**Tabletop cable robot with a claw, for a prize game**

**Who and why**
- A school electronics club builds it for its festival. Visitors steer a claw, hung on lines in an open frame, to grab a prize and carry it to a drop point.
- Volume: one, built and repaired by pupils.

**What it must do**
- Pick up balls, small boxes and drink cans up to 65 mm across and 0.2 kg.
- Reach prizes anywhere on a 700 x 700 mm field and lift them 600 mm.
- Finish one play within 2 minutes of travel.
- Be steered from the club's laptop.

**Where it stands**
- On school desks pushed together to 1.5 x 1.5 m. Nothing may hang over their edges.
- At most 1.4 m high above the desks.
- Open to view from all four sides.
- Indoors, dry, up to 35 °C; two days of six hours.

**Carrying and storing**
- At most 10 kg.
- Comes apart into pieces no longer than 1.25 m.

**Power and safety**
- Runs on the club's 6 V, 3 A plug-in adapters, which stand on one switched power strip. No mains voltage in the robot.
- That one switch stops all motion, and the claw must not come down when the power goes.

**Who makes it**
- A school workshop with wood and metal hand tools, a small lathe and mill, a laser cutter, saws, drills, a soldering bench, and filament and resin printers. Electronics, hardware and building suppliers deliver by post, as do board and machining services.

**Design reasoning**

**What the brief asks in numbers**

I allow 0.12 kg for the claw, so 0.32 kg hangs on the lines. The worst case is high up in the middle, with only one diagonal pair of lines pulling. Each play covers about 4.4 m: up, out to a corner, down, up, across the field, back and down.

**1. Four lines from above**

- Three lines serve only the triangle between them. The largest triangle on the desks holds a 750 mm square, which leaves almost no room for the claw round a 700 mm field. Extra lines from below would stiffen the claw, but would sweep through the prizes. Four upper lines, kept taut by gravity, cover the square.
- Each line has its own winch on a top corner, so the claw carries no winch weight.

**2. A cube with 1,100 mm pipes**

- With the claw 350 mm off the middle and its fingers 50° open, they reach about 445 mm out. The bottom rails' inner faces are 563 mm out. Pipes of 900 mm would leave some 20 mm, too little for a claw that swings.
- Height decides the line pull. With the ties 850 mm up, the eyelets are 308 mm higher and each line is 797 mm long: 3.14 / 2 x 797 / 308 = 4.1 N. With 900 mm posts and the ties at 750 mm, it would be 5.8 N, above the winch's rating.
- Free-standing masts would save the upper rails, but 3.7 N sideways bends an 1,100 mm PVC pipe by about 17 mm. In a closed top square, the rails and their stiff corners share these pulls.
- The pipe is PVC, 32 mm outside and 25 mm inside: 12 x 0.48 = 5.8 kg. Steel tube of 25 x 1.5 mm would weigh 11.5 kg and break the mass limit alone.
- Posts and rails are the same piece, so one saw stop and one drilling jig serve all twelve.

**3. Corners that are also winch seats**

- Bought pipe elbows have no seat for a winch or an eyelet. Eight printed PETG joints have 48 mm deep sockets.
- One 2.9 x 38 tapping screw crosses each socket and bites in both pipe walls. A key on the socket's floor fits a notch in the pipe, and so lines up the holes.
- The post sockets open to 38.4 mm at the mouth, so that the top square finds all four posts when it is lowered.

**4. A winch that holds without current**

- A stepper without gearing needs current to hold this load, and would let the claw down at a power cut. I take a 6 V plastic gear motor of 288:1 with an encoder.
- Eyelet friction (0.12 over a 67° bend) raises 4.1 N to 4.7 N. At 8.84 mm radius that is 0.042 N m, against 0.045 rated. The margin is thin, but the current limit allows 0.1 N m.
- At the rotor the load is 36 N mm / 288 = 0.13 mN m. The motor's own drag is 0.17 A x 2.8 = 0.48 mN m, so it stands still. With a 48:1 gearbox the load would be 0.75 mN m and the claw could creep down. A relay also shorts the motor when the supply goes.
- The motor's plastic shaft drives one end of the spool. A 683 ball bearing and a 3 mm pin carry the other.

**5. One layer of line**

- The encoder is the only measure of line length, so every turn must pay out the same. A V groove lays 0.4 mm braided polyethylene line at 55.5 mm a turn. Travel from 330 to 1,670 mm takes 24.1 turns; with three dead turns, 28 suffice.
- The ceramic eyelet sits 42 mm below the joint's top face, so the line slants about 10° at most.
- A stopper knot that can't pass the eyelet is both end stop and home mark.

**6. Ties at the claw's corners**

- Lines tied at one point would let the claw hang plumb, but also spin. I tie them to the corners of a 54 mm square, which holds its heading.
- The price is lean: an estimated 10° at 200 mm from the middle and 28° at the far corners. The control software has to allow for it.

**7. A servo for each finger**

- Pinching 0.2 kg with rubber of friction 0.7 takes 1.96 / 2 / 0.7 = 1.4 N a finger, or 0.14 N m at 100 mm. One servo geared to both fingers would need 0.28 N m of its 0.3 N m stall torque. Two metal-geared micro servos each work at half of stall. That is above their 0.1 N m rating, so a pinch should last for one carry only.
- The paddles curl under the prize, so most prizes are cradled, which takes far less torque.
- Deck, roof, servo holder and fingers are printed in PETG.

**8. No lead to the claw**

- A hanging supply lead would drag the claw sideways. A 7.4 V, 300 mAh pack rides in a tray under the roof and slides out at one end. Radio modules link the claw and the four winch boards to the laptop.
- Each winch board hangs on its motor and encoder leads. A supply pair runs on to a keyed plug for the 6 V adapter. One board's leads go once round the rail, to keep it clear of its line.

**Making it**

- Pipes: sawn, then drilled and notched in the jig.
- Joints, mounts and claw pieces: filament printing, since there is one robot and no tool would pay. Each has a flat face to print on.
- Spools: resin printing, for the fine groove.
- Finger pads: cut from 1 mm self-adhesive EPDM sheet.
- Boards: FR4, etched and soldered.
- Bought: gear motors, servos, bearings, pins, eyelets, line, beads, batteries, a step-up charging board, plugs, inserts, feet and screws.

**Putting it together**

1. Melt in the inserts, bond the eyelets and stick on the feet.
2. Press each pin into its bearing. Wind the spool, lay it in the mount, press the bearing in from outside and screw on the motor.
3. Build the bottom and top squares, screwing each pipe fast as it is seated.
4. Screw in the posts, lower the top square onto them and screw it fast.
5. Screw on the winches and plug in their boards.
6. Build the claw from the servo holder up: servos, deck, board, fingers, roof, battery.
7. Thread the lines, tie the stopper knots and the beads, level the claw and home it.

For charging, the pack is unplugged, slid out and plugged into the charging board, which stands beside the robot.

**Check against the brief**

- Prize size: met; the toes open to about 150 mm at 45°.
- 0.2 kg anywhere on the field: missed. The winches lift it, but I expect the leaning claw to hold a full-weight can only within 250 mm of the middle. Round and light prizes should work everywhere; to be tested. The lines must be tied closer together, above the roof, so that the claw leans less; the spacing and the rise have to be worked out, as they cost some hold on the heading, some of the 100 mm of spare lift and some of the winches' thin margin.
- Field and lift: met; 800 x 800 mm and 700 mm of claw travel.
- Play: met; 4,380 mm at 59 mm/s is 74 s.
- Laptop steering: to be tested.
- Desk area: met; about 1.28 m over the hanging boards and leads.
- Height: met; 1.23 m.
- Open view: met; only pipes, joints and the small winch boards on their leads stand in it.
- Mass: met by estimate; 8 kg.
- Storage: met; the longest piece is 1,100 mm, and 24 screws free the pipes.
- 6 V adapters: met; four feed the winches, each with at most 0.5 A for the motor and 0.5 A for the 3.3 V parts, of its 3 A. The claw's 7.4 V pack needs 8.4 V to fill, so a step-up charging board makes that from a fifth: 8.4 V x 0.3 A is only 2.5 W of its 18 W.
- No mains in the robot: met.
- One switch: winches stop at once. Cutting the servos too would let a pinched prize drop, so the claw's board must freeze their pulses within 0.2 s and hold the fingers still on battery power. That isn't in the model yet: its Q1 still cuts the servos' supply when the winches fall silent, and has to stay on instead. With that changed, a pupil takes hold of the prize, turns off the claw's own switch and lifts the prize out. The claw stays up by calculation; to be tested under load. How long the servos bear a pinch has to be tested too. Two at half of 1.2 A and 5 V draw 6 W, which empties a full pack in about 20 minutes; after that the prize may drop.
- 35 °C: to be tested; the winch boards' resettable fuses have little margin in a hot room.
- Two days' duty: to be tested. The pack holds 2.2 Wh, about two hours at 1 W, so two spares come with the robot. At 0.3 A a pack charges in about an hour and a half, while another plays.

Other trade-offs: running into a stopper knot at full speed could pull an estimated 75 N, so homing must be slow. The fingers should close no harder than the prize asks, or the servos stay stalled through every carry.

The model that follows still has the wide ties and the servo cut-off. Both must change before its release, as they could let a full can fall on a hand.

design.py (build123d, millimetres) builds the pieces and their assembly, and ends with product, the parts list, where each made piece names the folder of its shop programs. Its other words: bodies: what moves as one, the first standing still; joins: how the copies of a body hold; joints: a tree, each at 0 in the pose drawn; couples: gears, screws, belts and cables; cables: drawn only; order: each copy with the way it comes from, and how far; show: about six seconds of the product at work; slack: loose by nature, but captive; in_place: wound, tied or threaded where it sits; yearly: how many are made in a year; spec: the ratings, loads, sizes and flows of such a product; drives: what moves each axis; tools: tool points with their payload; unit: two parts of one bought reducer or screw. Part 1 of 2:

FILE: design.py
"""Tabletop four-line cable robot: a pipe cube, a winch on each top corner, and a hanging two-finger claw."""

import math

from build123d import *


# Frame
PIPE_D, PIPE_BORE, PIPE_L = 32, 25, 1100
SOCKET_D, SOCKET_REACH = 42, 77  # the reach counts from where the three pipe axes cross
SOCKET_BORE, SOCKET_DEPTH = 32.4, 48
BORE_ROOF, ROOF_SLOPE = 17.7, 40  # the lying bores have a hipped roof, which prints without support
CORNER_R = 3
RAIL_LEAD_IN, POST_LEAD_IN = 1.2, 3
SCREW_AT, SCREW_POCKET = 50, 6.2  # a tapping screw crosses each socket and bites in both walls of its pipe
SCREW_D, SCREW_L, SCREW_PILOT = 2.9, 38, 2.3
NOTCH_D, KEY_PLAY = 6, 0.4  # a notch across each pipe end sits on a key on the socket's floor, and so lines up the screw's holes
FOOT_D, FOOT_H, FOOT_SUNK = 10, 3, 2
SOCKET_R = SOCKET_D / 2
PIPE_STOP = SOCKET_REACH - SOCKET_DEPTH
BORE_SHIFT = (SOCKET_BORE - PIPE_D) / 2  # away from the screw's head, so that the pipe lies on the joint's axis when it is drawn tight
PILOTS_AT = (SCREW_AT - PIPE_STOP, PIPE_L - SCREW_AT + PIPE_STOP)
SPAN = PIPE_L + 2 * PIPE_STOP
LOW = FOOT_H - FOOT_SUNK + SOCKET_R
HIGH = LOW + SPAN

# Winch: x runs inward along the diagonal from the post's axis, z up from the top joint's flat face
AXLE_X, AXLE_Z = 37, 14.2
SPOOL_D, FLANGE_D, SPOOL_W, FLANGE_T = 18, 24, 22, 1.5
GROOVE_PITCH, GROOVE_W, GROOVE_ANGLE, GROOVE_TURNS = 0.75, 0.65, 60, 28  # a left-handed V groove lays the line in one layer
DEAD_TURNS, WOUND_TURNS = 3, 11.5  # left on the spool at full reach, and on it as drawn
SPOOL_GAP, KEEPER_GAP, KEEPER_LIP = 0.3, 0.35, 6  # beside the flanges and over the keeper, both narrower than the line
SPOOL_PLAY, SPOOL_END_PLAY = 0.2, 0.8  # round the motor's shaft and beyond its end
ANCHOR_D, KNOT_ROOM = 1.2, (8, 14, 4)  # the line's end goes through the core to a knot in a ring-shaped pocket
BASE_T, BASE_BACK, BASE_SIDE = 3, -16, -31
WALL_T, WALL_H, WALL_R, WALL_FROM, WALL_TO = 2.5, 27, 12, 10, 46
WALL_BOSS_T, WALL_BOSS_W = 7, 13
CHEEK_T, CHEEK_R, CHEEK_LIP_D = 4.5, 6.5, 5.6
MOUNT_SCREWS = [(-10, 1), (12, 6)]
M3_CLEAR, M3_SINK_D = 3.5, 6.8
INSERT_D, INSERT_L, INSERT_HOLE = 4, 5, 7
BEARING_BORE, BEARING_D, BEARING_W, BEARING_SEAT = 3, 7, 3, 6.97  # 683ZZ
RACE_D, SHIELD_T = 4.3, 0.25
PIN_L, PIN_HOLE, PIN_DEPTH, PUNCH_HOLE = 12, 3.1, 9, 2
EYELET_D, EYELET_BORE, EYELET_L, EYELET_RIM_D, EYELET_RIM, EYELET_FLARE = 5, 0.8, 5, 7, 1, 1.5
EYELET_SEAT, CORBEL_W, CORBEL_SLOPE = 5.1, 11, 42
EYELET_DROP = SOCKET_D  # so far under the spool that the line leaves its groove at 10 degrees at most
LINE_D, LINE_MIN, LINE_MAX = 0.4, 330, 1670  # the free length from eyelet to tie
LINE_LEAD = 12  # this much of line 1 is a solid and the rest a cable
SPOOL_HALF = SPOOL_W / 2 + FLANGE_T
SPOOL_Y = DEAD_TURNS * GROOVE_PITCH / 2  # the working turns are centred over the eyelet
WALL_Y = SPOOL_Y - SPOOL_HALF - SPOOL_GAP - WALL_T
CHEEK_Y = SPOOL_Y + SPOOL_HALF + SPOOL_GAP
GROOVE_ROOT = (SPOOL_D - GROOVE_W / math.tan(math.radians(GROOVE_ANGLE / 2))) / 2
GROOVE_START = SPOOL_HALF + GROOVE_TURNS * GROOVE_PITCH / 2  # at the cheek's end, where the line is anchored
LINE_R = GROOVE_ROOT + LINE_D / 2 / math.sin(math.radians(GROOVE_ANGLE / 2))
EYELET_X = AXLE_X + LINE_R
MM_PER_DEGREE = math.radians(LINE_R)

# TT gear motor with encoder: x counts from its output shaft, y points to the spool
GEARBOX_L, GEARBOX_W, GEARBOX_H, GEARBOX_R = 37, 18.8, 22.4, 5
GEARBOX_NOSE, GEARBOX_WALL = 11.2, 1.6
GEARBOX_HOLE_X, GEARBOX_HOLE_Z = -20.6, 8.75
PEG_X, PEG_D, COLLAR_D = -11, 4, 7
SHAFT_D, SHAFT_FLATS, SHAFT_OUT, SHAFT_PLAY = 5.4, 3.7, 8.6, 0.1
WHEEL_D, WHEEL_T, GEAR_RATIO = 18, 3, 288
CRADLE_L, CRADLE_W = 11, 17.4
CAN_D, CAN_FLATS, CAN_L, CAN_WALL, CAP_L = 20.2, 15.2, 20.5, 0.8, 6
ROTOR_D, ARMATURE_D, ARMATURE_L = 2, 12, 10
ENCODER_T, ENCODER_H, ENCODER_WING = 1.2, 22, 14
DISC_D, DISC_T, DISC_GAP = 13, 3, 1.8
GEARBOX_BACK = GEARBOX_NOSE - GEARBOX_L
ENCODER_X = GEARBOX_BACK - CAN_L - CAP_L
MOTOR_Y = WALL_Y - GEARBOX_W / 2

# Boards and plugs. A plug family is (pitch, end margin, width, height, pin row to back, hole)
BOARD_T = 1.2
PH, XH = (2, 1.95, 4.5, 6, 1.7, 0.75), (2.5, 2.45, 5.75, 7, 2.35, 1)  # JST PH and XH
PLUG_WALL, PLUG_FLOOR, PLUG_PROUD, PLUG_KEY, PLUG_GRIP = 0.6, 1.5, 2, 1.6, 0.04
WINCH_BOARD = (42, 30)
ENCODER_AT, MOTOR_AT, SUPPLY_AT = (6, 12), (16, 12), (16, -10)  # middles of the pin rows
CLAW_BOARD = (48, 36)
BATTERY_AT, HEADER_AT = (-10.5, -13.5), [(-20, -5), (-20, 5)]
BOARD_SCREWS = [(x, y) for x in (-19, -2.5) for y in (-14, 14)]
HEADER_PITCH, HEADER_BODY, HEADER_PIN, HEADER_OUT = 2.54, 4, 0.64, 6  # right-angle servo header
SERVO_PLUG_L, CORE_D = 14, 1
INLINE_PLUG = (7, 4.5, 13)
# How each winch board hangs on its leads: x along the corner's rail, z from the top face.
# (place, turn about z, tilt, the leads' way to it, the supply lead's way on to its plug)
HANGS = [
    ((17, -20, -228), 0, 40, [(17, -44, -25), (20, -39, -120)], [(22, -37, -290), (0, -31, -340), (-16, -27, -360)]),
    ((-20, 8, -211), -90, 20, [(13, -46, -20), (-16, -32, -75), (-33, -8, -135)], [(-32, 12, -260), (-4, 25, -310), (24, 4, -375), (15, -33, -420)]),
    ((103, -32, -95), 180, 10, [(45, -40, -4), (74, -29, -30), (86, -9, -41), (88, 11, -39), (90, 20, -21), (92, 10, -3), (94, -10, -3), (95, -21, -22)],
     [(75, -18, -142), (61, -25, -192), (55, -30, -247)]),  # once round the rail, which keeps this board outside the sweep of its line
    ((40, -43, -246), 90, 25, [(24, -45, -25), (42, -40, -130)], [(46, -34, -300), (2, -28, -350), (-22, -14, -390)]),
]

# Claw: z counts from the deck's top face
CLAW_AT = (30, 0, 168)
DECK, DECK_T, DECK_R = 50, 3, 3
PILLAR_PITCH, PILLAR_D, PILLAR_H, PILLAR_SUNK = 44, 5.5, 26, 1
BOSS_D, BOSS_H = 5.5, 3.5
ROOF, ROOF_T = 52, 3
PILLAR_SEAT, ROOF_CLEAR = 6.2, 2.8  # wide enough for all four printed pillars and their screws to go in at once
TIE_PITCH, EAR_D, EAR_T = 54, 8, 5
TIE_HOLE, TIE_MOUTH, TIE_LIP = 2, 3, 1.5
BEAD_D, BEAD_BORE, BEAD_SEAT = 4, 1, 4.4  # each line is knotted to a bead under its ear
BATTERY, TRAY_WALL, TRAY_H, TRAY_PLAY = (48, 17, 12), 1.2, 3, 0.6  # 2S 300 mAh pack with its protection board
BATTERY_TAPE = (30, 15, 1.5)
COIL_R, COIL_FROM, COIL_TURNS = 3.5, 3, 4.5  # the spare length of each servo lead is wound on a pillar
TAP_PILOT, TAP_CLEAR, TAP_DEPTH = 1.7, 2.5, 9  # for 2.2 tapping screws
HOLDER_X, HOLDER_L, HOLDER_W, HOLDER_H = -4.7, 20.3, 68, 17  # its front face carries the servos' tabs
HOLDER_SCREWS = [(-17.5, 0), (-8.5, 0)]
LEAD_NOTCH = (9, 11.5)
MASS_Z = -11  # where the empty claw's weight acts
PIVOT_Y = 22
PIVOT_Z = -DECK_T - HOLDER_H / 2
TIE_Z = PILLAR_H + ROOF_T - TIE_LIP - math.sqrt(BEAD_D**2 - TIE_HOLE**2) / 2

# MG92B micro servo: z counts from the underside of its tabs, the output turns about z
SERVO_L, SERVO_W, SERVO_BELOW, SERVO_ABOVE, SERVO_END = 22.8, 12, 20.2, 6.8, 5.9
TAB_L, TAB_T, TAB_PITCH, SERVO_PLAY = 32.3, 2.5, 27.8, 0.4
TOWER_D, TOWER_TOP, SPLINE_D, SPLINE_TOP = 11.8, 10.8, 4.8, 14
HORN_D, HORN_H, HORN_T, HORN_L, HORN_TIP_D, HORN_TOP = 7, 4, 1.5, 14, 4, 15.3
SERVO_MIDDLE = SERVO_END - SERVO_L / 2

# Finger, drawn shut: x outward from its pivot, y up, z along the pivot
HUB_D, ARM_W, ARM_T = 12, 8, 7
RIB_L = 24  # the arm runs out along the back of its paddle
ARM_BOW, ELBOW = (17, -30), (21, -68)
PADDLE_W, PADDLE_T, PADDLE_FLAT, PADDLE_SLOPE = 30, 3, 30, 48
CURL_R, CURL, PADDLE_TOE = 27, 36, 6  # the paddle curls inward and ends in a straight toe
LIP_H, LIP_LAND = 5, 1  # it is dished between two lips, which keep a ball from rolling out sideways
PAD_W, PAD_T, PAD_FROM = 17, 1, 5  # rubber lines the dish and wraps round the toe, which meets flat-sided things
HORN_ANGLE, HORN_PLAY = -53, 0.2
FINGER_OPEN, FINGER_MAX = 45, 50
FINGER_X = PADDLE_W / 2
HORN_FLOOR = FINGER_X - HOLDER_X - HORN_TOP
GRASP_Z = PIVOT_Z + ELBOW[1]

ON_BASE = (Align.CENTER, Align.CENTER, Align.MIN)
UNDER = (Align.CENTER, Align.CENTER, Align.MAX)
DIAGONAL = Vector(1, 1, 0).normalized()
# A joint's sockets, two for the rails and one for the post: (axis, the side of its screw's head, lead-in)
SOCKETS = [(Vector(1, 0, 0), Vector(0, -1, 0), RAIL_LEAD_IN), (Vector(0, 1, 0), Vector(-1, 0, 0), RAIL_LEAD_IN), (Vector(0, 0, 1), -DIAGONAL, POST_LEAD_IN)]
SCREW_SEATS = [Plane(along * SCREW_AT + out * SCREW_L / 2, z_dir=out).location for along, out, _ in SOCKETS]
TURNED_OVER = Rot(0, 0, 90) * Rot(180, 0, 0)  # a top joint stands flat face up
WINCH_ON_JOINT = TURNED_OVER * Pos(0, 0, SOCKET_R) * Rot(0, 0, 45)


def across(y):
    """The XZ plane moved to y; its normal points to -y."""
    return Plane.XZ.offset(-y)


# Frame


def make_pipe():
    with BuildPart() as pipe:
        with BuildSketch():
            Circle(PIPE_D / 2)
            Circle(PIPE_BORE / 2, mode=Mode.SUBTRACT)
        extrude(amount=PIPE_L)
        with Locations(*[Plane.XZ.shift_origin((0, 0, z)) for z in PILOTS_AT]):
            Hole(SCREW_PILOT / 2)
        with Locations(*[Plane.YZ.shift_origin((0, 0, z)) for z in (0, PIPE_L)]):
            Hole(NOTCH_D / 2)
    return pipe.part


def three_way_joint():
    """Rail sockets along x and y with a flat side, and a post socket along z with one square corner."""
    with BuildPart() as joint:
        for plane in (Plane.YZ, Plane((0, 0, 0), (-1, 0, 0), (0, 1, 0))):
            with BuildSketch(plane):
                Circle(SOCKET_R)
                Rectangle(SOCKET_D, SOCKET_R, align=(Align.CENTER, Align.MAX))
            extrude(amount=SOCKET_REACH)
        with BuildSketch(Plane.XY.offset(-SOCKET_R)) as post_socket:
            Circle(SOCKET_R)
            Rectangle(SOCKET_R, SOCKET_R, align=Align.MAX)
            fillet(post_socket.vertices().sort_by(Axis((0, 0, 0), DIAGONAL))[0], CORNER_R)
        extrude(amount=SOCKET_R + SOCKET_REACH)
        eave = Vector(0, SOCKET_BORE / 2).rotate(Axis.Z, -ROOF_SLOPE)
        roof_half = eave.X - (BORE_ROOF - eave.Y) / math.tan(math.radians(ROOF_SLOPE))
        for along, out, lead_in in SOCKETS:
            lying = along.Z == 0
            plane = Plane(-out * BORE_SHIFT, Vector(0, 0, 1).cross(along) if lying else out, along)
            with BuildSketch(plane.offset(PIPE_STOP)):
                Circle(SOCKET_BORE / 2)
                if lying:
                    Polygon((-eave.X, eave.Y), (eave.X, eave.Y), (roof_half, BORE_ROOF), (-roof_half, BORE_ROOF), align=None)
            extrude(amount=SOCKET_DEPTH, mode=Mode.SUBTRACT)
            with Locations(plane.offset(SOCKET_REACH)):  # lead-in; a rail's stays under the roof, whose edge prints as a straight bridge
                Cone(SOCKET_BORE / 2 - lead_in, SOCKET_BORE / 2 + lead_in, 2 * lead_in, align=UNDER, mode=Mode.SUBTRACT)
            with Locations(Plane(along * PIPE_STOP, z_dir=along.cross(out))):  # key
                Cylinder((NOTCH_D - KEY_PLAY) / 2, 2 * BORE_ROOF + 1)
        with Locations(*SCREW_SEATS):
            Hole(M3_CLEAR / 2, SOCKET_D)
            Cylinder(SCREW_POCKET / 2, SOCKET_R, align=ON_BASE, mode=Mode.SUBTRACT)
    return joint.part


def make_bottom_joint():
    body = three_way_joint()
    with BuildPart() as joint:
        add(body)
        with Locations((0, 0, -SOCKET_R)):
            Cylinder(FOOT_D / 2 + 0.2, FOOT_SUNK, align=ON_BASE, mode=Mode.SUBTRACT)
    return joint.part


def make_top_joint():
    body = three_way_joint()
    seat, tip = EYELET_DROP - SOCKET_R, EYELET_X + CORBEL_W / 2
    with BuildPart() as joint:
        add(body)
        # A corbel between the rail sockets carries the line's eyelet
        with BuildSketch(Plane.XY.offset(seat).rotated((0, 0, 45))):
            with Locations((tip / 2, 0)):
                SlotOverall(tip, CORBEL_W)
        block = extrude(amount=-SOCKET_D, mode=Mode.PRIVATE)
        slope = Plane(DIAGONAL * tip + Vector(0, 0, seat - EYELET_L), z_dir=Vector(0, 0, math.tan(math.radians(CORBEL_SLOPE))) - DIAGONAL)
        add(split(block, slope, mode=Mode.PRIVATE))
        with Locations(DIAGONAL * EYELET_X + Vector(0, 0, seat)):
            Cylinder(EYELET_SEAT / 2, SOCKET_D, align=UNDER, mode=Mode.SUBTRACT)
        with Locations(*[WINCH_ON_JOINT * Pos(x, y) for x, y in MOUNT_SCREWS]):
            Cylinder(INSERT_D / 2, INSERT_HOLE, align=UNDER, mode=Mode.SUBTRACT)
    return joint.part


def make_foot():
    with BuildPart() as foot:
        Cone(0.42 * FOOT_D, FOOT_D / 2, FOOT_H, align=UNDER)
    return foot.part


def make_eyelet():
    with BuildPart() as eyelet:
        Cylinder(EYELET_D / 2, EYELET_L, align=ON_BASE)
        Cylinder(EYELET_RIM_D / 2, EYELET_RIM, align=UNDER)
        Hole(EYELET_BORE / 2)
        fillet([e for e in eyelet.edges().filter_by(GeomType.CIRCLE) if e.radius < EYELET_BORE], EYELET_FLARE)
    return eyelet.part


# Winch


def make_mount():
    spool_back = AXLE_X - FLANGE_D / 2 - 1
    wall_face = WALL_Y + WALL_T
    cheek_back = CHEEK_Y + CHEEK_T
    with BuildPart() as mount:
        with BuildSketch():
            Polygon((BASE_BACK, WALL_Y), (WALL_FROM, WALL_Y), (WALL_FROM, BASE_SIDE), (WALL_TO, BASE_SIDE), (WALL_TO, wall_face), (spool_back, wall_face), (spool_back, CHEEK_Y),
                    (AXLE_X, CHEEK_Y), (AXLE_X, cheek_back), (0, cheek_back), (BASE_BACK, CHEEK_Y / 2), align=None)
        extrude(amount=BASE_T)
        with BuildSketch(across(WALL_Y)) as wall:
            with Locations((WALL_FROM, 0)):
                Rectangle(WALL_TO - WALL_FROM, WALL_H, align=Align.MIN)
            fillet(wall.vertices().group_by(Axis.Y)[-1].sort_by(Axis.X)[-1], WALL_R)
        extrude(amount=-WALL_T)
        with Locations((WALL_FROM, WALL_Y, 0)):
            Box(WALL_BOSS_W, WALL_BOSS_T, WALL_H, align=Align.MIN)
        with BuildSketch(across(CHEEK_Y)):
            with Locations((AXLE_X, AXLE_Z)):
                Circle(CHEEK_R)
            Polygon((spool_back - 4, 0), (AXLE_X + CHEEK_R, 0), (AXLE_X + CHEEK_R, AXLE_Z), (AXLE_X - CHEEK_R, AXLE_Z), (spool_back - 4, BASE_T), align=None)
        extrude(amount=-CHEEK_T)
        with BuildSketch(across(SPOOL_Y)):  # keeper: a saddle between the flanges holds slack turns in their groove
            with Locations((spool_back, 0)):
                Rectangle(AXLE_X + KEEPER_LIP - spool_back, AXLE_Z, align=Align.MIN)
            with Locations((AXLE_X, AXLE_Z)):
                Circle(SPOOL_D / 2 + KEEPER_GAP, mode=Mode.SUBTRACT)
        extrude(amount=SPOOL_W / 2 - 2 * SPOOL_GAP, both=True)
        with BuildSketch(across(WALL_Y)):  # the gearbox's collar and peg, and the inserts for its two screws
            with Locations((AXLE_X, AXLE_Z)):
                Circle(COLLAR_D / 2 + 0.2)
                with Locations((PEG_X, 0)):
                    Circle(PEG_D / 2 + 0.2)
                with Locations((GEARBOX_HOLE_X, GEARBOX_HOLE_Z), (GEARBOX_HOLE_X, -GEARBOX_HOLE_Z)):
                    Circle(INSERT_D / 2)
        extrude(amount=-WALL_BOSS_T, mode=Mode.SUBTRACT)
        with Locations(Plane((AXLE_X, cheek_back, AXLE_Z), z_dir=(0, 1, 0))):  # seat of the 683 bearing, which is pressed in from outside against its lip
            CounterBoreHole(CHEEK_LIP_D / 2, BEARING_SEAT / 2, BEARING_W, CHEEK_T)
            Cone(BEARING_SEAT / 2, BEARING_SEAT / 2 + 0.3, 0.3, align=UNDER, mode=Mode.SUBTRACT)
        with Locations(*[(x, y, BASE_T) for x, y in MOUNT_SCREWS]):
            CounterSinkHole(M3_CLEAR / 2, M3_SINK_D / 2, BASE_T, 90)
    return mount.part


def groove_path(turns, radius):
    """From the anchor toward the motor. As drawn the line leaves it on the +x side."""
    return Pos(0, 0, GROOVE_START) * Rot(0, 0, -360 * WOUND_TURNS) * Rot(0, 180, 180) * Helix(GROOVE_PITCH, turns * GROOVE_PITCH, radius, lefthand=True)


def make_spool():
    length, (hub_d, room_d, room_depth) = 2 * SPOOL_HALF, KNOT_ROOM
    path = groove_path(GROOVE_TURNS, GROOVE_ROOT)
    anchor = Plane(path @ 0, (0, 0, 1), Vector(0, 0, 1).cross(path @ 0))
    flank = (SPOOL_D + GROOVE_PITCH / 10) / 2 - GROOVE_ROOT
    half = flank * math.tan(math.radians(GROOVE_ANGLE / 2))
    with BuildPart() as spool:
        Cylinder(SPOOL_D / 2, length, align=ON_BASE)
        with BuildSketch(anchor):
            Polygon((0, 0), (half, flank), (-half, flank), align=None)
        sweep(path=path, is_frenet=True, mode=Mode.SUBTRACT)
        with Locations(Plane(anchor.origin - Vector(0, 0, ANCHOR_D / 4), z_dir=anchor.y_dir).offset(1)):
            Cylinder(ANCHOR_D / 2, (SPOOL_D - room_d), align=UNDER, mode=Mode.SUBTRACT)
        with Locations((0, 0, 0), (0, 0, length - FLANGE_T)):
            Cylinder(FLANGE_D / 2, FLANGE_T, align=ON_BASE)
        with BuildSketch(Plane.XY.offset(length)):
            Circle(room_d / 2)
            Circle(hub_d / 2, mode=Mode.SUBTRACT)
        extrude(amount=-room_depth, mode=Mode.SUBTRACT)
        with Locations((0, 0, length)):  # the pin slides in; the small hole lets pin and bearing be pushed out
            CounterBoreHole(PUNCH_HOLE / 2, PIN_HOLE / 2, PIN_DEPTH)
            Cone(PIN_HOLE / 2, PIN_HOLE / 2 + 0.5, 0.5, align=UNDER, mode=Mode.SUBTRACT)
        with BuildSketch():  # TT motor shaft with two flats
            Circle((SHAFT_D + SPOOL_PLAY) / 2)
            Rectangle(SPOOL_D, SHAFT_FLATS + SPOOL_PLAY, mode=Mode.INTERSECT)
        extrude(amount=SHAFT_OUT - WALL_T - SPOOL_GAP + SPOOL_END_PLAY, mode=Mode.SUBTRACT)
        chamfer(spool.faces().sort_by(Axis.Z)[0].inner_wires()[0].edges(), 0.4)
    return spool.part


def make_gearbox():
    with BuildPart() as gearbox:
        with BuildSketch(Plane.XZ) as side:
            with Locations((GEARBOX_NOSE, 0)):
                Rectangle(GEARBOX_L, GEARBOX_H, align=(Align.MAX, Align.CENTER))
            fillet(side.vertices().group_by(Axis.X)[-1], GEARBOX_R)
        extrude(amount=GEARBOX_W / 2, both=True)
        with BuildSketch(Plane.YZ.offset(GEARBOX_BACK)):  # cradle round the motor
            Circle(GEARBOX_H / 2)
            Rectangle(CRADLE_W, GEARBOX_H, mode=Mode.INTERSECT)
            add(can_section(0), mode=Mode.SUBTRACT)
        extrude(amount=-CRADLE_L)
        with BuildSketch(Plane.XZ):  # nose tab
            with Locations((GEARBOX_NOSE + 2.5, 0)):
                Rectangle(5, 5)
                Circle(1.4, mode=Mode.SUBTRACT)
        extrude(amount=1.25, both=True)
        with BuildSketch(across(GEARBOX_W / 2)):
            Circle(COLLAR_D / 2)
            with Locations((PEG_X, 0)):
                Circle(PEG_D / 2)
        extrude(amount=-WALL_T + 0.5)
        with BuildSketch(Plane.XZ):  # room of the gear train
            with Locations((PEG_X / 3, 0)):
                RectangleRounded(WHEEL_D - PEG_X - 2, GEARBOX_H - 2 * GEARBOX_WALL, GEARBOX_R)
        extrude(amount=GEARBOX_W / 2 - GEARBOX_WALL, both=True, mode=Mode.SUBTRACT)
        with Locations(Plane.XZ):
            Hole((SHAFT_D + SHAFT_PLAY) / 2)
            with Locations((GEARBOX_HOLE_X, GEARBOX_HOLE_Z), (GEARBOX_HOLE_X, -GEARBOX_HOLE_Z)):
                Hole(1.6)
        with Locations(Plane.YZ.offset(GEARBOX_BACK)):
            Cylinder(ROTOR_D / 2 + 0.5, -GEARBOX_BACK / 2, align=ON_BASE, mode=Mode.SUBTRACT)
    return gearbox.part


def can_section(inset):
    with BuildSketch() as section:
        Circle(CAN_D / 2 - inset)
        Rectangle(CAN_FLATS - 2 * inset, CAN_D, mode=Mode.INTERSECT)
    return section.sketch


def make_motor_can():
    with BuildPart() as can:
        extrude(can_section(0), CAN_L)
        with BuildSketch(Plane.XY.offset(CAN_WALL)):  # bore between the two field magnets
            Circle(ARMATURE_D / 2 + 0.5)
        extrude(amount=CAN_L, mode=Mode.SUBTRACT)
        Hole(ROTOR_D / 2 + 0.03)
    return can.part


def make_brush_cap():
    with BuildPart() as cap:
        extrude(can_section(0), CAP_L)
        extrude(can_section(2 * CAN_WALL), CAP_L - 2, mode=Mode.SUBTRACT)
        Hole(ROTOR_D / 2 + 0.03)
    return cap.part


def make_encoder():
    with BuildPart() as encoder:
        with BuildSketch():
            with Locations((ENCODER_WING, 0)):
                RectangleRounded(ENCODER_WING + CRADLE_W / 2, ENCODER_H, 3, align=(Align.MAX, Align.CENTER))
            Circle(ROTOR_D, mode=Mode.SUBTRACT)
        extrude(amount=ENCODER_T)
        with Locations((0, 0, ENCODER_T)), PolarLocations(DISC_D / 2 + 1.5, 2, angular_range=180):  # two Hall sensors
            Box(1.5, 4, DISC_GAP + DISC_T / 2, align=ON_BASE)
    return encoder.part


def make_rotor():
    disc = CAN_L + CAP_L + ENCODER_T + DISC_GAP
    pinion = GEARBOX_BACK + WHEEL_D / 2 + 0.2
    with BuildPart() as rotor:
        with Locations((0, 0, pinion)):
            Cylinder(ROTOR_D / 2, disc - pinion, align=ON_BASE)
            Cylinder(2.5, 4, align=ON_BASE)
        with Locations((0, 0, CAN_WALL + 0.2)):
            Cylinder(2, CAN_L + CAP_L - CAN_WALL - 2.4, align=ON_BASE)  # spacers and commutator
        with Locations((0, 0, CAN_L / 2)):
            Cylinder(ARMATURE_D / 2, ARMATURE_L)
        with Locations((0, 0, disc)):
            Cylinder(DISC_D / 2, DISC_T, align=ON_BASE)
    return rotor.part


def make_motor_shaft():
    half = GEARBOX_W / 2
    with BuildPart() as shaft:
        Cylinder(SHAFT_D / 2, GEARBOX_W + 2 * SHAFT_OUT)
        split(bisect_by=Plane.XY.offset(-half))
        with Locations((0, 0, half + WALL_T)), GridLocations(1, SHAFT_FLATS + SHAFT_D, 1, 2):
            Box(SHAFT_D, SHAFT_D, SHAFT_OUT, align=ON_BASE, mode=Mode.SUBTRACT)
        Cylinder(COLLAR_D / 2, GEARBOX_W - 2 * GEARBOX_WALL - 0.2)
        Cylinder(WHEEL_D / 2, WHEEL_T)
    return shaft.part


def ring(outside, inside, length, align=ON_BASE):
    with BuildPart() as part:
        Cylinder(outside / 2, length, align=align)
        Hole(inside / 2)
    return part.part


def make_outer_ring():
    with BuildPart() as outer:
        add(ring(BEARING_D, RACE_D - SHIELD_T, BEARING_W))
        with Locations((0, 0, BEARING_W / 2)):
            Cylinder(RACE_D / 2 + 0.05, BEARING_W - 2 * SHIELD_T + 0.05, mode=Mode.SUBTRACT)
    return outer.part


def make_inner_ring():
    with BuildPart() as inner:
        Cylinder(RACE_D / 2 - SHIELD_T, BEARING_W, align=ON_BASE)
        with Locations((0, 0, BEARING_W / 2)):
            Cylinder(RACE_D / 2, BEARING_W - 2 * SHIELD_T)
        Hole(BEARING_BORE / 2)
    return inner.part


def make_insert():
    return ring(INSERT_D, 3, INSERT_L, UNDER)


def make_pin():
    with BuildPart() as pin:
        Cylinder(BEARING_BORE / 2, PIN_L, align=ON_BASE)
        chamfer(pin.edges().filter_by(GeomType.CIRCLE), 0.3)
    return pin.part


def make_winding():
    path = groove_path(WOUND_TURNS, LINE_R)
    with BuildPart() as winding:
        with BuildSketch(Plane(path @ 0, z_dir=path % 0)):
            Circle(LINE_D / 2)
        sweep(path=path, is_frenet=True)
    return winding.part


def make_line_lead():
    with BuildPart() as lead:
        Cylinder(LINE_D / 2, LINE_LEAD, align=ON_BASE)
    return lead.part


def make_bead():
    with BuildPart() as bead:
        Sphere(BEAD_D / 2)
        Hole(BEAD_BORE / 2)
    return bead.part


# Boards and plugs


def pin_row(family, pins):
    return [((k - (pins - 1) / 2) * family[0], 0) for k in range(pins)]


def plug_outline(family, pins, grip=0):
    """What goes into a socket: the plug's body and the rib that keys it."""
    pitch, margin, width, _, back, _ = family
    with BuildSketch() as outline:
        with Locations((0, back - width / 2)):
            Rectangle((pins - 1) * pitch + 2 * (margin - PLUG_WALL), width - 2 * PLUG_WALL + grip)
            Rectangle(PLUG_KEY, width / 2, align=(Align.CENTER, Align.MIN))
    return outline.sketch


def make_socket(family, pins, tails=True):
    pitch, margin, width, height, back, hole = family
    with BuildPart() as socket:
        with Locations((0, back - width / 2)):
            Box((pins - 1) * pitch + 2 * margin, width, height, align=ON_BASE)
        extrude(Pos(0, 0, PLUG_FLOOR) * plug_outline(family, pins), height, mode=Mode.SUBTRACT)
        if tails:
            with Locations(*pin_row(family, pins)):
                Cylinder(hole / 2 - 0.05, BOARD_T + 1.2, align=UNDER)
    return socket.part


def make_plug(family, pins):
    with BuildPart() as plug:
        extrude(Pos(0, 0, PLUG_FLOOR) * plug_outline(family, pins, PLUG_GRIP), family[3] + PLUG_PROUD - PLUG_FLOOR)
    return plug.part


def make_supply_plug():
    with BuildPart() as plug:
        Box(*INLINE_PLUG, align=UNDER)
        fillet(plug.edges().filter_by(Axis.Z).group_by(Axis.X)[0], 1.5)  # keyed by its round side
        with Locations((0, 0, -INLINE_PLUG[2])), GridLocations(HEADER_PITCH, 1, 2, 1):
            Hole(0.6, 6)
    return plug.part


def make_header():
    with BuildPart() as header:
        with Locations((-HEADER_BODY, 0, 0)):
            Box(HEADER_PITCH, 3 * HEADER_PITCH, HEADER_PITCH, align=(Align.MIN, Align.CENTER, Align.MIN))
        with Locations((HEADER_PIN / 2, 0, (HEADER_PITCH + HEADER_PIN) / 2)), GridLocations(1, HEADER_PITCH, 1, 3):
            Box(HEADER_BODY + HEADER_OUT + HEADER_PIN / 2, HEADER_PIN, HEADER_PIN, align=(Align.MAX, Align.CENTER, Align.MAX))
            Box(HEADER_PIN, HEADER_PIN, HEADER_PITCH + BOARD_T, align=(Align.MAX, Align.CENTER, Align.MAX))
    return header.part


def make_servo_plug():
    with BuildPart() as plug:
        Box(SERVO_PLUG_L, 3 * HEADER_PITCH, HEADER_PITCH, align=(Align.MAX, Align.CENTER, Align.CENTER))
        with GridLocations(1, HEADER_PITCH, 1, 3):
            Box(HEADER_OUT + 1, HEADER_PIN, HEADER_PIN - PLUG_GRIP, align=(Align.MAX, Align.CENTER, Align.CENTER), mode=Mode.SUBTRACT)
    return plug.part


def make_winch_board():
    with BuildPart() as board:
        with BuildSketch():
            Rectangle(*WINCH_BOARD)
            for at, family, pins in ((ENCODER_AT, PH, 4), (MOTOR_AT, PH, 2), (SUPPLY_AT, XH, 2)):
                with Locations(at), Locations(*pin_row(family, pins)):
                    Circle(family[5] / 2, mode=Mode.SUBTRACT)
        extrude(amount=BOARD_T)
    return board.part


def make_claw_board():
    with BuildPart() as board:
        with BuildSketch():
            Rectangle(*CLAW_BOARD)
            with Locations(*BOARD_SCREWS):
                Circle(TAP_CLEAR / 2, mode=Mode.SUBTRACT)
            with Locations(BATTERY_AT), Locations(*pin_row(XH, 3)):
                Circle(XH[5] / 2, mode=Mode.SUBTRACT)
            with Locations(*HEADER_AT), GridLocations(1, HEADER_PITCH, 1, 3):
                Circle(0.5, mode=Mode.SUBTRACT)
        extrude(amount=BOARD_T)
    return board.part


def make_battery():
    with BuildPart() as battery:
        Box(*BATTERY, align=UNDER)
        fillet(battery.edges().filter_by(Axis.X), 2)
    return battery.part


def make_battery_tape():
    with BuildPart() as tape:
        Box(*BATTERY_TAPE, align=UNDER)
    return tape.part


# Claw


def make_deck():
    with BuildPart() as deck:
        with BuildSketch():
            RectangleRounded(DECK, DECK, DECK_R)
        extrude(amount=-DECK_T)
        with GridLocations(PILLAR_PITCH, PILLAR_PITCH, 2, 2):
            Cylinder(PILLAR_D / 2, PILLAR_H + PILLAR_SUNK, align=ON_BASE)
        chamfer(deck.edges().group_by(Axis.Z)[-1], 0.3)
        with Locations(*BOARD_SCREWS):
            Cylinder(BOSS_D / 2, BOSS_H, align=ON_BASE)
            Hole(TAP_PILOT / 2, BOSS_H)
        with Locations((0, 0, PILLAR_H + PILLAR_SUNK)), GridLocations(PILLAR_PITCH, PILLAR_PITCH, 2, 2):
            Hole(TAP_PILOT / 2, TAP_DEPTH)
        with Locations(*HOLDER_SCREWS):
            Hole(TAP_CLEAR / 2, DECK_T)
    return deck.part


def make_roof():
    with BuildPart() as roof:
        with BuildSketch() as plate:
            Rectangle(ROOF, ROOF)
            with GridLocations(TIE_PITCH, TIE_PITCH, 2, 2):
                Circle(EAR_D / 2)
            fillet([v for v in plate.vertices() if math.isclose(max(abs(v.X), abs(v.Y)), ROOF / 2)], EAR_D)
        extrude(amount=ROOF_T)
        with Locations((0, 0, ROOF_T)), GridLocations(TIE_PITCH, TIE_PITCH, 2, 2):
            Cylinder(EAR_D / 2 - 0.5, EAR_T, align=UNDER)
            CounterSinkHole(TIE_HOLE / 2, TIE_MOUTH / 2, ROOF_T, 90)
        with Locations(Plane.XY.offset(ROOF_T - EAR_T).reverse()), GridLocations(TIE_PITCH, TIE_PITCH, 2, 2):  # seats of the beads
            CounterBoreHole(TIE_HOLE / 2, BEAD_SEAT / 2, EAR_T - TIE_LIP)
        with Locations(Plane.XY.reverse()), GridLocations(PILLAR_PITCH, PILLAR_PITCH, 2, 2):  # seats of the pillars
            CounterBoreHole(ROOF_CLEAR / 2, PILLAR_SEAT / 2, PILLAR_SUNK)
        with BuildSketch():  # battery tray, open toward +x, where the pack slides out
            Rectangle(BATTERY[0] + TRAY_PLAY + 2 * TRAY_WALL, BATTERY[1] + TRAY_PLAY + 2 * TRAY_WALL)
            with Locations((TRAY_WALL, 0)):
                Rectangle(BATTERY[0] + TRAY_PLAY + 2 * TRAY_WALL, BATTERY[1] + TRAY_PLAY, mode=Mode.SUBTRACT)
        extrude(amount=-TRAY_H)
    return roof.part


def make_servo_holder():
    """Its origin lies in the front face, midway between the pivots. The servos go in from below, with their leads."""
    with BuildPart() as holder:
        with BuildSketch(Plane.YZ):
            RectangleRounded(HOLDER_W, HOLDER_H, 2)
            with GridLocations(2 * (PIVOT_Y + SERVO_MIDDLE), 1, 2, 1):  # MG92B body and tab holes
                with Locations((0, (SERVO_W + SERVO_PLAY) / 2)):
                    Rectangle(SERVO_L + SERVO_PLAY, HOLDER_H, align=(Align.CENTER, Align.MAX), mode=Mode.SUBTRACT)
                with GridLocations(TAB_PITCH, 1, 2, 1):
                    Circle(TAP_PILOT / 2, mode=Mode.SUBTRACT)
        extrude(amount=-HOLDER_L)
        with Locations((-HOLDER_L, 0, -HOLDER_H / 2)), GridLocations(1, HOLDER_W, 1, 2):  # ways out for the leads
            Box(LEAD_NOTCH[0], HOLDER_W - 2 * PIVOT_Y, LEAD_NOTCH[1], align=(Align.MIN, Align.CENTER, Align.MIN), mode=Mode.SUBTRACT)
        with Locations(*[(x - HOLDER_X, y, HOLDER_H / 2) for x, y in HOLDER_SCREWS]):
            Hole(TAP_PILOT / 2, TAP_DEPTH - 1.5)
    return holder.part


def make_servo_case():
    with BuildPart() as case:
        with Locations((SERVO_MIDDLE, 0, -SERVO_BELOW)):
            Box(SERVO_L, SERVO_W, SERVO_BELOW + SERVO_ABOVE, align=ON_BASE)
        with Locations((SERVO_MIDDLE, 0, 0)):
            Box(TAB_L, SERVO_W, TAB_T, align=ON_BASE)
            with GridLocations(TAB_PITCH, 1, 2, 1):
                Hole(1.15)
        with BuildSketch(Plane.XY.offset(SERVO_ABOVE)):  # gear tower
            Circle(TOWER_D / 2 - 0.1)
            with Locations((-TOWER_D / 2, 0)):
                Circle(TOWER_D / 4)
        extrude(amount=TOWER_TOP - SERVO_ABOVE)
        with Locations((0, 0, SERVO_ABOVE)):  # bush and room of the output gear
            Cylinder(SPLINE_D / 2 + 0.05, TOWER_TOP, align=ON_BASE, mode=Mode.SUBTRACT)
            Cylinder(TOWER_D / 2 - 1, 3, align=ON_BASE, mode=Mode.SUBTRACT)
    return case.part


def make_servo_output():
    with BuildPart() as output:
        with Locations((0, 0, SERVO_ABOVE + 0.1)):
            Cylinder(TOWER_D / 2 - 1.3, 2.8, align=ON_BASE)
            Cylinder(SPLINE_D / 2, SPLINE_TOP - SERVO_ABOVE - 0.1, align=ON_BASE)
        with Locations((0, 0, SPLINE_TOP)):
            Hole(1, 5)
    return output.part


def horn_outline(play):
    with BuildSketch() as outline:
        Circle(HORN_D / 2 + play)
        Polygon((0, -HORN_D / 2.5 - play), (HORN_L, -HORN_TIP_D / 2 - play), (HORN_L, HORN_TIP_D / 2 + play), (0, HORN_D / 2.5 + play), align=None)
        with Locations((HORN_L, 0)):
            Circle(HORN_TIP_D / 2 + play)
    return outline.sketch


def make_horn():
    with BuildPart() as horn:
        extrude(horn_outline(0), -HORN_T)
        Cylinder(HORN_D / 2, HORN_H, align=UNDER)
        with Locations((0, 0, SPLINE_TOP - HORN_TOP)):
            Cylinder(SPLINE_D / 2, HORN_H, align=UNDER, mode=Mode.SUBTRACT)
        Hole(1.1)
    return horn.part


def paddle_line(inward=0, start=0):
    """The paddle's flat, curl and toe, this far inside its middle plane."""
    heading = Vector(1, 0).rotate(Axis.Z, 180 + PADDLE_SLOPE)
    with BuildLine(mode=Mode.PRIVATE) as line:
        flat = PolarLine(Vector(ELBOW) + heading * start + heading.rotate(Axis.Z, -90) * inward, PADDLE_FLAT - start, 180 + PADDLE_SLOPE)
        curl = JernArc(flat @ 1, heading, CURL_R - inward, -CURL)
        PolarLine(curl @ 1, PADDLE_TOE, 180 + PADDLE_SLOPE - CURL)
    return Wire(line.edges())


def make_back_finger():
    """Its outer flat side lies on z = 0; the paddle and the horn's pocket are on the -z side."""
    middle, face = paddle_line(), paddle_line(PADDLE_T / 2)
    with BuildPart() as lips:
        with BuildSketch(Plane(face @ 0 - Vector(0, 0, PADDLE_W / 2), (0, 0, 1), face % 0)):
            Polygon((PADDLE_W / 2, 0), (PADDLE_W / 2, LIP_H), (PADDLE_W / 2 - LIP_LAND, LIP_H), (PADDLE_W / 2 - LIP_LAND - LIP_H, 0), align=None)
            mirror(about=Plane.YZ)
        sweep(path=face)
        with BuildSketch(Plane(face @ 1, -(face % 1), (0, 0, 1))):  # they run out along the toe
            Polygon((0, 0), (2 * PADDLE_TOE, 2 * LIP_H), (-1, 2 * LIP_H), (-1, 0), align=None)
        extrude(amount=-PADDLE_W, mode=Mode.SUBTRACT)
    with BuildPart() as finger:
        with BuildSketch():
            with BuildLine():
                ThreePointArc((0, 0), ARM_BOW, ELBOW)
                offset(amount=ARM_T / 2)
            make_face()
            Circle(HUB_D / 2)
            with Locations(Pos(ELBOW) * Rot(0, 0, 180 + PADDLE_SLOPE)):
                Polygon((0, 0), (RIB_L, 0), (RIB_L, PADDLE_T / 2), (0, ARM_T / 2), align=None)
        extrude(amount=-ARM_W)
        with BuildSketch():
            with BuildLine():
                add(middle)
                offset(amount=PADDLE_T / 2)
            make_face()
        extrude(amount=-PADDLE_W)
        add(lips.part)
        extrude(Pos(0, 0, -HORN_FLOOR) * Rot(0, 0, HORN_ANGLE) * horn_outline(HORN_PLAY / 2), -ARM_W, mode=Mode.SUBTRACT)
        Hole(1.2, ARM_W)
    return finger.part


def make_front_finger():
    back = make_back_finger()
    with BuildPart() as finger:
        add(mirror(back, Plane.YZ, mode=Mode.PRIVATE))
    return finger.part


def make_pad():
    """As it lies on the back finger, about the paddle's middle."""
    inside = paddle_line((PADDLE_T + PAD_T) / 2, PAD_FROM)
    with BuildLine() as path:
        add(inside)
        nose = JernArc(inside @ 1, inside % 1, (PADDLE_T + PAD_T) / 2, 180)
        Line(nose @ 1, nose @ 1 + (nose % 1) * PADDLE_TOE)
    with BuildPart() as pad:
        with BuildSketch(Plane(inside @ 0, (0, 0, 1), inside % 0)):
            Rectangle(PAD_W, PAD_T)
        sweep(path=Wire(path.edges()))
    return pad.part


# Screws: the origin lies in the face that bears on the work, or in the top of a countersunk head


def make_pan_screw(d, length, head_d, head_h, pointed=False):
    with BuildPart() as screw:
        Cylinder(head_d / 2, head_h, align=ON_BASE)
        fillet(screw.edges().sort_by(Axis.Z)[-1], head_h / 2)
        Cylinder(d / 2, length, align=UNDER)
        chamfer(screw.edges().sort_by(Axis.Z)[0], d * (0.4 if pointed else 0.12))
        with Locations((0, 0, head_h)), PolarLocations(0, 2, angular_range=180):
            Box(head_d / 2, d / 5, head_h / 2, align=UNDER, mode=Mode.SUBTRACT)
    return screw.part


def make_countersunk_screw(d, length):
    with BuildPart() as screw:
        Cylinder(d / 2, length, align=UNDER)
        Cone(d / 2, 1.12 * d, 0.62 * d, align=UNDER)
        with BuildSketch():
            RegularPolygon(d / 3, 6, major_radius=False)
        extrude(amount=-d / 2, mode=Mode.SUBTRACT)
    return screw.part


# Places. Corners count from front left, anticlockwise from above.


def point(place, *xyz):
    return (place * Pos(*xyz)).position


def way(place, *xyz):
    return point(place, *xyz) - place.position


FOUR = range(4)
CORNERS = [Rot(0, 0, 90 * k) * Pos(-SPAN / 2, -SPAN / 2) for k in FOUR]
BOTTOMS = [c * Pos(0, 0, LOW) for c in CORNERS]
TOPS = [c * Pos(0, 0, HIGH) * TURNED_OVER for c in CORNERS]
ROOFLINES = [c * Pos(0, 0, HIGH + SOCKET_R) for c in CORNERS]
WINCHES = [t * WINCH_ON_JOINT for t in TOPS]
MOTORS = [w * Pos(AXLE_X, MOTOR_Y, AXLE_Z) for w in WINCHES]
AXLES = [w * Pos(AXLE_X, 0, AXLE_Z) * Rot(-90, 0, 0) for w in WINCHES]  # z toward the cheek
CANS = [m * Plane((GEARBOX_BACK, 0, 0), (0, -1, 0), (-1, 0, 0)).location for m in MOTORS]  # z toward the encoder
MOTOR_SOCKETS = [m * Plane((ENCODER_X + PH[2] - PH[4], PH[3] - ENCODER_WING, 0), (0, 0, -1), (0, -1, 0)).location for m in MOTORS]
BOARDS = [r * Pos(at) * Rot(0, 0, turn) * Rot(90, 0, tilt) for r, (at, turn, tilt, _, _) in zip(ROOFLINES, HANGS)]
SUPPLY_PLUGS = [r * Plane(h[4][-1], z_dir=Vector(h[4][-2]) - Vector(h[4][-1])).location for r, h in zip(ROOFLINES, HANGS)]
CLAW = Pos(CLAW_AT)
CLAW_PCB = CLAW * Pos(0, 0, BOSS_H + BOARD_T)
SIDES = (-1, 1)  # front, back
SERVOS = [CLAW * Plane((HOLDER_X, s * PIVOT_Y, PIVOT_Z), (0, s, 0), (1, 0, 0)).location for s in SIDES]
FINGERS = [CLAW * Plane.YZ.location * Pos(s * PIVOT_Y, PIVOT_Z, FINGER_X) * Rot(0, 0, s * FINGER_OPEN) for s in SIDES]
HORNS = [f * Pos(0, 0, -HORN_FLOOR) * Rot(0, 0, -90 + s * (90 + HORN_ANGLE)) for f, s in zip(FINGERS, SIDES)]
PADS = [f * Pos(0, 0, -PADDLE_W / 2) * Rot(0, 90 - s * 90, 0) for f, s in zip(FINGERS, SIDES)]
SPOOLS = [a * Pos(0, 0, SPOOL_Y - SPOOL_HALF) for a in AXLES]
BEARINGS = [a * Pos(0, 0, CHEEK_Y + CHEEK_T - BEARING_W) for a in AXLES]
EXITS = [point(w, EYELET_X, 0, -EYELET_DROP - EYELET_RIM) for w in WINCHES]
TIES = [point(CLAW * Rot(0, 0, 90 * k), -TIE_PITCH / 2, -TIE_PITCH / 2, TIE_Z) for k in FOUR]
FREE = [(t - e).length for e, t in zip(EXITS, TIES)]
LINE_1 = (TIES[0] - EXITS[0]).normalized()

if __name__ == "__main__":
    pipe, bottom_joint, top_joint, foot, eyelet = make_pipe(), make_bottom_joint(), make_top_joint(), make_foot(), make_eyelet()
    socket_screw, insert = make_pan_screw(SCREW_D, SCREW_L, 5.5, 2.4, True), make_insert()
    mount, spool, outer_ring, inner_ring, pin = make_mount(), make_spool(), make_outer_ring(), make_inner_ring(), make_pin()
    gearbox, motor_can, brush_cap, encoder, rotor, motor_shaft = make_gearbox(), make_motor_can(), make_brush_cap(), make_encoder(), make_rotor(), make_motor_shaft()
    mount_screw, motor_screw, horn_screw = make_countersunk_screw(3, 8), make_pan_screw(3, 25, 5.6, 2.4), make_pan_screw(2, 10, 4, 1.6)
    long_screw, short_screw = make_pan_screw(2.2, 9.5, 4.2, 1.8, True), make_pan_screw(2.2, 6.5, 4.2, 1.8, True)
    winding, bead, winch_board, supply_plug = make_winding(), make_bead(), make_winch_board(), make_supply_plug()

    ph2_socket, ph4_socket, ph6_socket, xh2_socket = make_socket(PH, 2), make_socket(PH, 4), make_socket(PH, 6, False), make_socket(XH, 2)
    ph2_plug, ph4_plug, ph6_plug, xh2_plug = make_plug(PH, 2), make_plug(PH, 4), make_plug(PH, 6), make_plug(XH, 2)
    servo_case, servo_output, horn, pad, header, servo_plug = make_servo_case(), make_servo_output(), make_horn(), make_pad(), make_header(), make_servo_plug()
    assembly = Compound(children=[
        *[b * Pos(0, 0, PIPE_STOP) * Rot(0, 0, -45) * pipe for b in BOTTOMS],  # Post
        *[c * Pos(PIPE_STOP, 0, z) * Rot(0, 90, 0) * pipe for z in (LOW, HIGH) for c in CORNERS],  # Rail
        *[b * bottom_joint for b in BOTTOMS],  # Bottom joint
        *[t * top_joint for t in TOPS],  # Top joint
        *[b * Pos(0, 0, FOOT_SUNK - SOCKET_R) * foot for b in BOTTOMS],  # Foot
        *[j * s * socket_screw for j in BOTTOMS + TOPS for s in SCREW_SEATS],  # Socket screw
        *[w * Pos(EYELET_X, 0, -EYELET_DROP) * eyelet for w in WINCHES],  # Eyelet
        *[w * Pos(x, y) * insert for w in WINCHES for x, y in MOUNT_SCREWS],  # Insert
        *[m * Pos(GEARBOX_HOLE_X, GEARBOX_W / 2, s * GEARBOX_HOLE_Z) * Rot(90, 0, 0) * insert for m in MOTORS for s in SIDES],  # Insert
        *[w * mount for w in WINCHES],  # Winch mount
        *[w * Pos(x, y, BASE_T) * mount_screw for w in WINCHES for x, y in MOUNT_SCREWS],  # Mount screw
        *[m * gearbox for m in MOTORS],  # Gearbox
        *[c * motor_can for c in CANS],  # Motor can
        *[c * Pos(0, 0, CAN_L) * brush_cap for c in CANS],  # Brush cap
        *[c * Pos(0, 0, CAN_L + CAP_L) * encoder for c in CANS],  # Encoder
        *[c * rotor for c in CANS],  # Rotor
        *[a * Pos(0, 0, MOTOR_Y) * motor_shaft for a in AXLES],  # Motor shaft
        *[s * ph6_socket for s in MOTOR_SOCKETS],  # Motor socket
        *[s * ph6_plug for s in MOTOR_SOCKETS],  # Plug PH6
        *[m * Pos(GEARBOX_HOLE_X, -GEARBOX_W / 2, s * GEARBOX_HOLE_Z) * Rot(90, 0, 0) * motor_screw for m in MOTORS for s in SIDES],  # Motor screw
        *[s * spool for s in SPOOLS],  # Spool
        *[b * outer_ring for b in BEARINGS],  # Bearing outer ring
        *[b * inner_ring for b in BEARINGS],  # Bearing inner ring
        *[b * Pos(0, 0, BEARING_W - PIN_L) * pin for b in BEARINGS],  # Spool pin
        *[s * winding for s in SPOOLS],  # Line winding
        Plane(EXITS[0], z_dir=LINE_1).location * make_line_lead(),  # Line lead-1
        *[Pos(t) * bead for t in TIES],  # Line bead
        *[b * winch_board for b in BOARDS],  # Winch board
        *[b * Pos(*MOTOR_AT, BOARD_T) * ph2_socket for b in BOARDS],  # Socket PH2
        *[b * Pos(*MOTOR_AT, BOARD_T) * ph2_plug for b in BOARDS],  # Plug PH2
        *[b * Pos(*ENCODER_AT, BOARD_T) * ph4_socket for b in BOARDS],  # Socket PH4
        *[b * Pos(*ENCODER_AT, BOARD_T) * ph4_plug for b in BOARDS],  # Plug PH4
        *[b * Pos(*SUPPLY_AT, BOARD_T) * xh2_socket for b in BOARDS],  # Socket XH2
        *[b * Pos(*SUPPLY_AT, BOARD_T) * xh2_plug for b in BOARDS],  # Plug XH2
        *[p * supply_plug for p in SUPPLY_PLUGS],  # Supply plug
        CLAW * make_deck(),  # Deck-1
        CLAW * Pos(0, 0, PILLAR_H) * make_roof(),  # Roof-1
        CLAW * Pos(HOLDER_X, 0, PIVOT_Z) * make_servo_holder(),  # Servo holder-1
        *[CLAW * Pos(0, 0, PILLAR_H + ROOF_T) * p * long_screw for p in GridLocations(PILLAR_PITCH, PILLAR_PITCH, 2, 2)],  # Long tapping screw
        *[CLAW * Pos(x, y) * long_screw for x, y in HOLDER_SCREWS],  # Long tapping screw
        *[s * Pos(SERVO_MIDDLE + end * TAB_PITCH / 2, 0, TAB_T) * long_screw for s in SERVOS for end in SIDES],  # Long tapping screw
        *[CLAW_PCB * Pos(x, y) * short_screw for x, y in BOARD_SCREWS],  # Short tapping screw
        *[s * servo_case for s in SERVOS],  # Servo case
        *[s * servo_output for s in SERVOS],  # Servo output
        *[h * horn for h in HORNS],  # Horn
        FINGERS[0] * make_front_finger(),  # Front finger-1
        FINGERS[1] * make_back_finger(),  # Back finger-1
        *[f * horn_screw for f in FINGERS],  # Horn screw
        *[p * pad for p in PADS],  # Finger pad
        CLAW * Pos(0, 0, BOSS_H) * make_claw_board(),  # Claw board-1
        *[CLAW_PCB * Pos(at) * header for at in HEADER_AT],  # Servo header
        *[CLAW_PCB * Pos(x - HEADER_BODY, y, HEADER_PITCH / 2) * servo_plug for x, y in HEADER_AT],  # Servo plug
        CLAW_PCB * Pos(BATTERY_AT) * make_socket(XH, 3),  # Socket XH3-1
        CLAW_PCB * Pos(BATTERY_AT) * make_plug(XH, 3),  # Plug XH3-1
        CLAW * Pos(0, 0, PILLAR_H) * make_battery_tape(),  # Battery tape-1
        CLAW * Pos(0, 0, PILLAR_H - BATTERY_TAPE[2]) * make_battery(),  # Battery-1
    ])


def copies(name, *numbers):
    return [f"{name}-{n}" for n in numbers]


def lead(d, finish, body, start, heading, through, end, arriving):
    """A lead that leaves start, hangs through the given points and enters end."""
    spots = [start, *through, end]
    ways = [heading, *[((b - a).normalized() + (c - b).normalized()) for a, b, c in zip(spots, spots[1:], spots[2:])], arriving]
    return {"d": d, "finish": finish, "through": [[body, spot, to.normalized()] for spot, to in zip(spots, ways)]}


def plug_top(place, family):
    return point(place, 0, family[4] - family[2] / 2, family[3] + PLUG_PROUD)


def winch_leads(k):
    """Motor pair and encoder lead from the motor's plug to the board, and the supply pair on to its plug."""
    board, (_, _, _, down, onward), out = BOARDS[k], HANGS[k], way(BOARDS[k], 0, 0, 1)
    leads = []
    for at, pin, pins_at, d, finish in ((MOTOR_AT, -1, 3, 1.3, "#8c1c1c plastic"), (MOTOR_AT, 1, 5, 1.3, "black plastic"), (ENCODER_AT, 0, -2, 2, "black rubber")):
        start, end = plug_top(MOTOR_SOCKETS[k] * Pos(pins_at, 0), PH), plug_top(board * Pos(*at, BOARD_T) * Pos(pin, 0), PH)
        beside = way(WINCHES[k], 0.65 * pins_at, 0, 0)
        through = [point(ROOFLINES[k], *p) + beside for p in down] + [end + out * 8 + Vector(0, 0, 14)]
        leads.append(lead(d, finish, "frame", start, way(MOTOR_SOCKETS[k], 0, 0, 1), through, end, -out))
    for pin_at, finish in ((-XH[0] / 2, "#c8b428 plastic"), (XH[0] / 2, "#2b3f7a plastic")):
        start, end = plug_top(board * Pos(*SUPPLY_AT, BOARD_T) * Pos(pin_at, 0), XH), point(SUPPLY_PLUGS[k], pin_at, 0, 0)
        through = [start + out * 7 - Vector(0, 0, 12)] + [point(ROOFLINES[k], *p) + end - SUPPLY_PLUGS[k].position for p in onward[:-1]]
        leads.append(lead(1.3, finish, "frame", start, out, through, end, way(SUPPLY_PLUGS[k], 0, 0, -1)))
    return leads


def servo_leads(k):
    """The flat lead's three cores, ground, 5 V and pulse: out of the holder, wound up a pillar clear of the grasp, and into their plug."""
    s, (x, y), leads = SIDES[k], HEADER_AT[k], []
    pillar, rise = point(CLAW, -PILLAR_PITCH / 2, s * PILLAR_PITCH / 2, COIL_FROM), 3.3 * CORE_D
    for core, finish in ((-1, "#5c3620 plastic"), (0, "#b02a1c plastic"), (1, "#d8801e plastic")):
        up = Vector(0, 0, core * CORE_D)
        out = [point(CLAW, *p) + Vector(core * CORE_D, 0, 0) + up for p in ((-21, s * 35, -11), (-19.5, s * 38, -4), (-18.5, s * 31, 2))]
        coil = [pillar + up + Vector(COIL_R, 0, rise * n / 6).rotate(Axis.Z, -s * 60 * n) for n in range(round(6 * COIL_TURNS) + 1)]
        back = [point(CLAW, *p) + up for p in ((-29, s * 30, 18), (-38, s * 28, 16), (-47, s * 16, 11))]
        leads.append(lead(CORE_D, finish, "claw", point(SERVOS[k], SERVO_END, s * core * CORE_D, 3 - SERVO_BELOW), Vector(0, s, 0), out + coil + back,
                          point(CLAW_PCB, x - HEADER_BODY - SERVO_PLUG_L, y + core * HEADER_PITCH, HEADER_PITCH / 2), Vector(1, 0, 0)))
    return leads


def battery_leads():
    """Minus, thermistor and plus."""
    return [lead(CORE_D, finish, "claw", point(CLAW, -BATTERY[0] / 2, 1.2 * pin, PILLAR_H - 7), Vector(-1, 0, 0),
                 [point(CLAW, -31 - 1.2 * pin, -6, 20), point(CLAW, -24, -13.5 - 1.2 * pin, 21.5 + pin), point(CLAW, -14 + 2 * pin, -14, 20.5 + 1.2 * pin)],
                 plug_top(CLAW_PCB * Pos(BATTERY_AT) * Pos(pin * XH[0], 0), XH), Vector(0, 0, -1))
            for pin, finish in ((-1, "black plastic"), (0, "white plastic"), (1, "#8c1c1c plastic"))]


def load_line(k):
    """From the winding, through the eyelet, the roof's ear and the bead, to the knot under it."""
    leaves = point(SPOOLS[k], LINE_R, 0, GROOVE_START - WOUND_TURNS * GROOVE_PITCH)
    ear = Vector(TIES[k].X, TIES[k].Y, CLAW_AT[2] + PILLAR_H + ROOF_T + LINE_D)
    spots = [[f"spool {k + 1}", leaves], ["frame", EXITS[k] + Vector(0, 0, EYELET_L + EYELET_RIM)], ["line" if k == 0 else "frame", EXITS[k]], ["claw", ear]]
    spots += [["knot" if k == 0 else "claw", TIES[k] + Vector(0, 0, z)] for z in (BEAD_D / 2, -BEAD_D / 2)]
    return {"d": LINE_D, "finish": "#e4e1d2 plastic", "through": spots}


def hanging(x, y, z):
    """The place in which the claw hangs by itself, with its grasp at x, y and the middle of its ties at height z.
    All four lines are taut, the nearer ones more so, and the claw leans until their pull and its weight balance."""
    ears, reach = [t - point(CLAW, 0, 0, TIE_Z) for t in TIES], EXITS[2].X
    turn, share = Rot(), Vector(x, y) / reach
    for _ in range(50):
        grasp = point(turn, 0, 0, GRASP_Z - TIE_Z)
        middle, arms = Vector(x - grasp.X, y - grasp.Y, z), [point(turn, *ear) for ear in ears]
        pulls = [(e - middle - arm) * (1 + share.X * e.X / reach) * (1 + share.Y * e.Y / reach) for e, arm in zip(EXITS, arms)]
        total = sum(pulls, Vector())
        moment = sum((arm.cross(pull) for arm, pull in zip(arms, pulls)), point(turn, 0, 0, MASS_Z - TIE_Z).cross(Vector(0, 0, -total.Z)))
        share -= Vector(total.X, total.Y) / (4 * reach)
        turn = Rot(*(moment * math.degrees(1 / (total.Z * (TIE_Z - MASS_Z) + 4 * reach * TIE_PITCH)))) * turn
    return Pos(middle) * turn * Pos(0, 0, -TIE_Z)


def claw_at(x, y, z):
    """The four spools' angles for that place, and the swings of line 1 and of the claw that follow from them."""
    place = hanging(x, y, z)
    lines = [point(place * CLAW.inverse(), *t) - e for e, t in zip(EXITS, TIES)]
    before, after = (Plane((0, 0, 0), (-v.Y, v.X, 0), v).location for v in (LINE_1, lines[0]))
    swing = after * before.inverse()
    values = {f"winch {k + 1}": (lines[k].length - FREE[k]) / MM_PER_DEGREE for k in FOUR}
    for ball, turn in (("exit", swing), ("tie", swing.inverse() * place)):
        values |= dict(zip((f"{ball}.tilt", f"{ball}.lean", f"{ball}.turn"), (Rot(0, 0, -90) * turn * Rot(0, 0, 90)).orientation))  # about y, -x and z
    return {name: round(value, 1) for name, value in values.items()}


def fingers_at(opening):
    return {f"{side} finger": opening - FINGER_OPEN for side in ("front", "back")}


def put(names, place, *direction, travel=20):
    return {"put": names if isinstance(names, list) else [names], "from": way(place, *direction), "travel": travel}
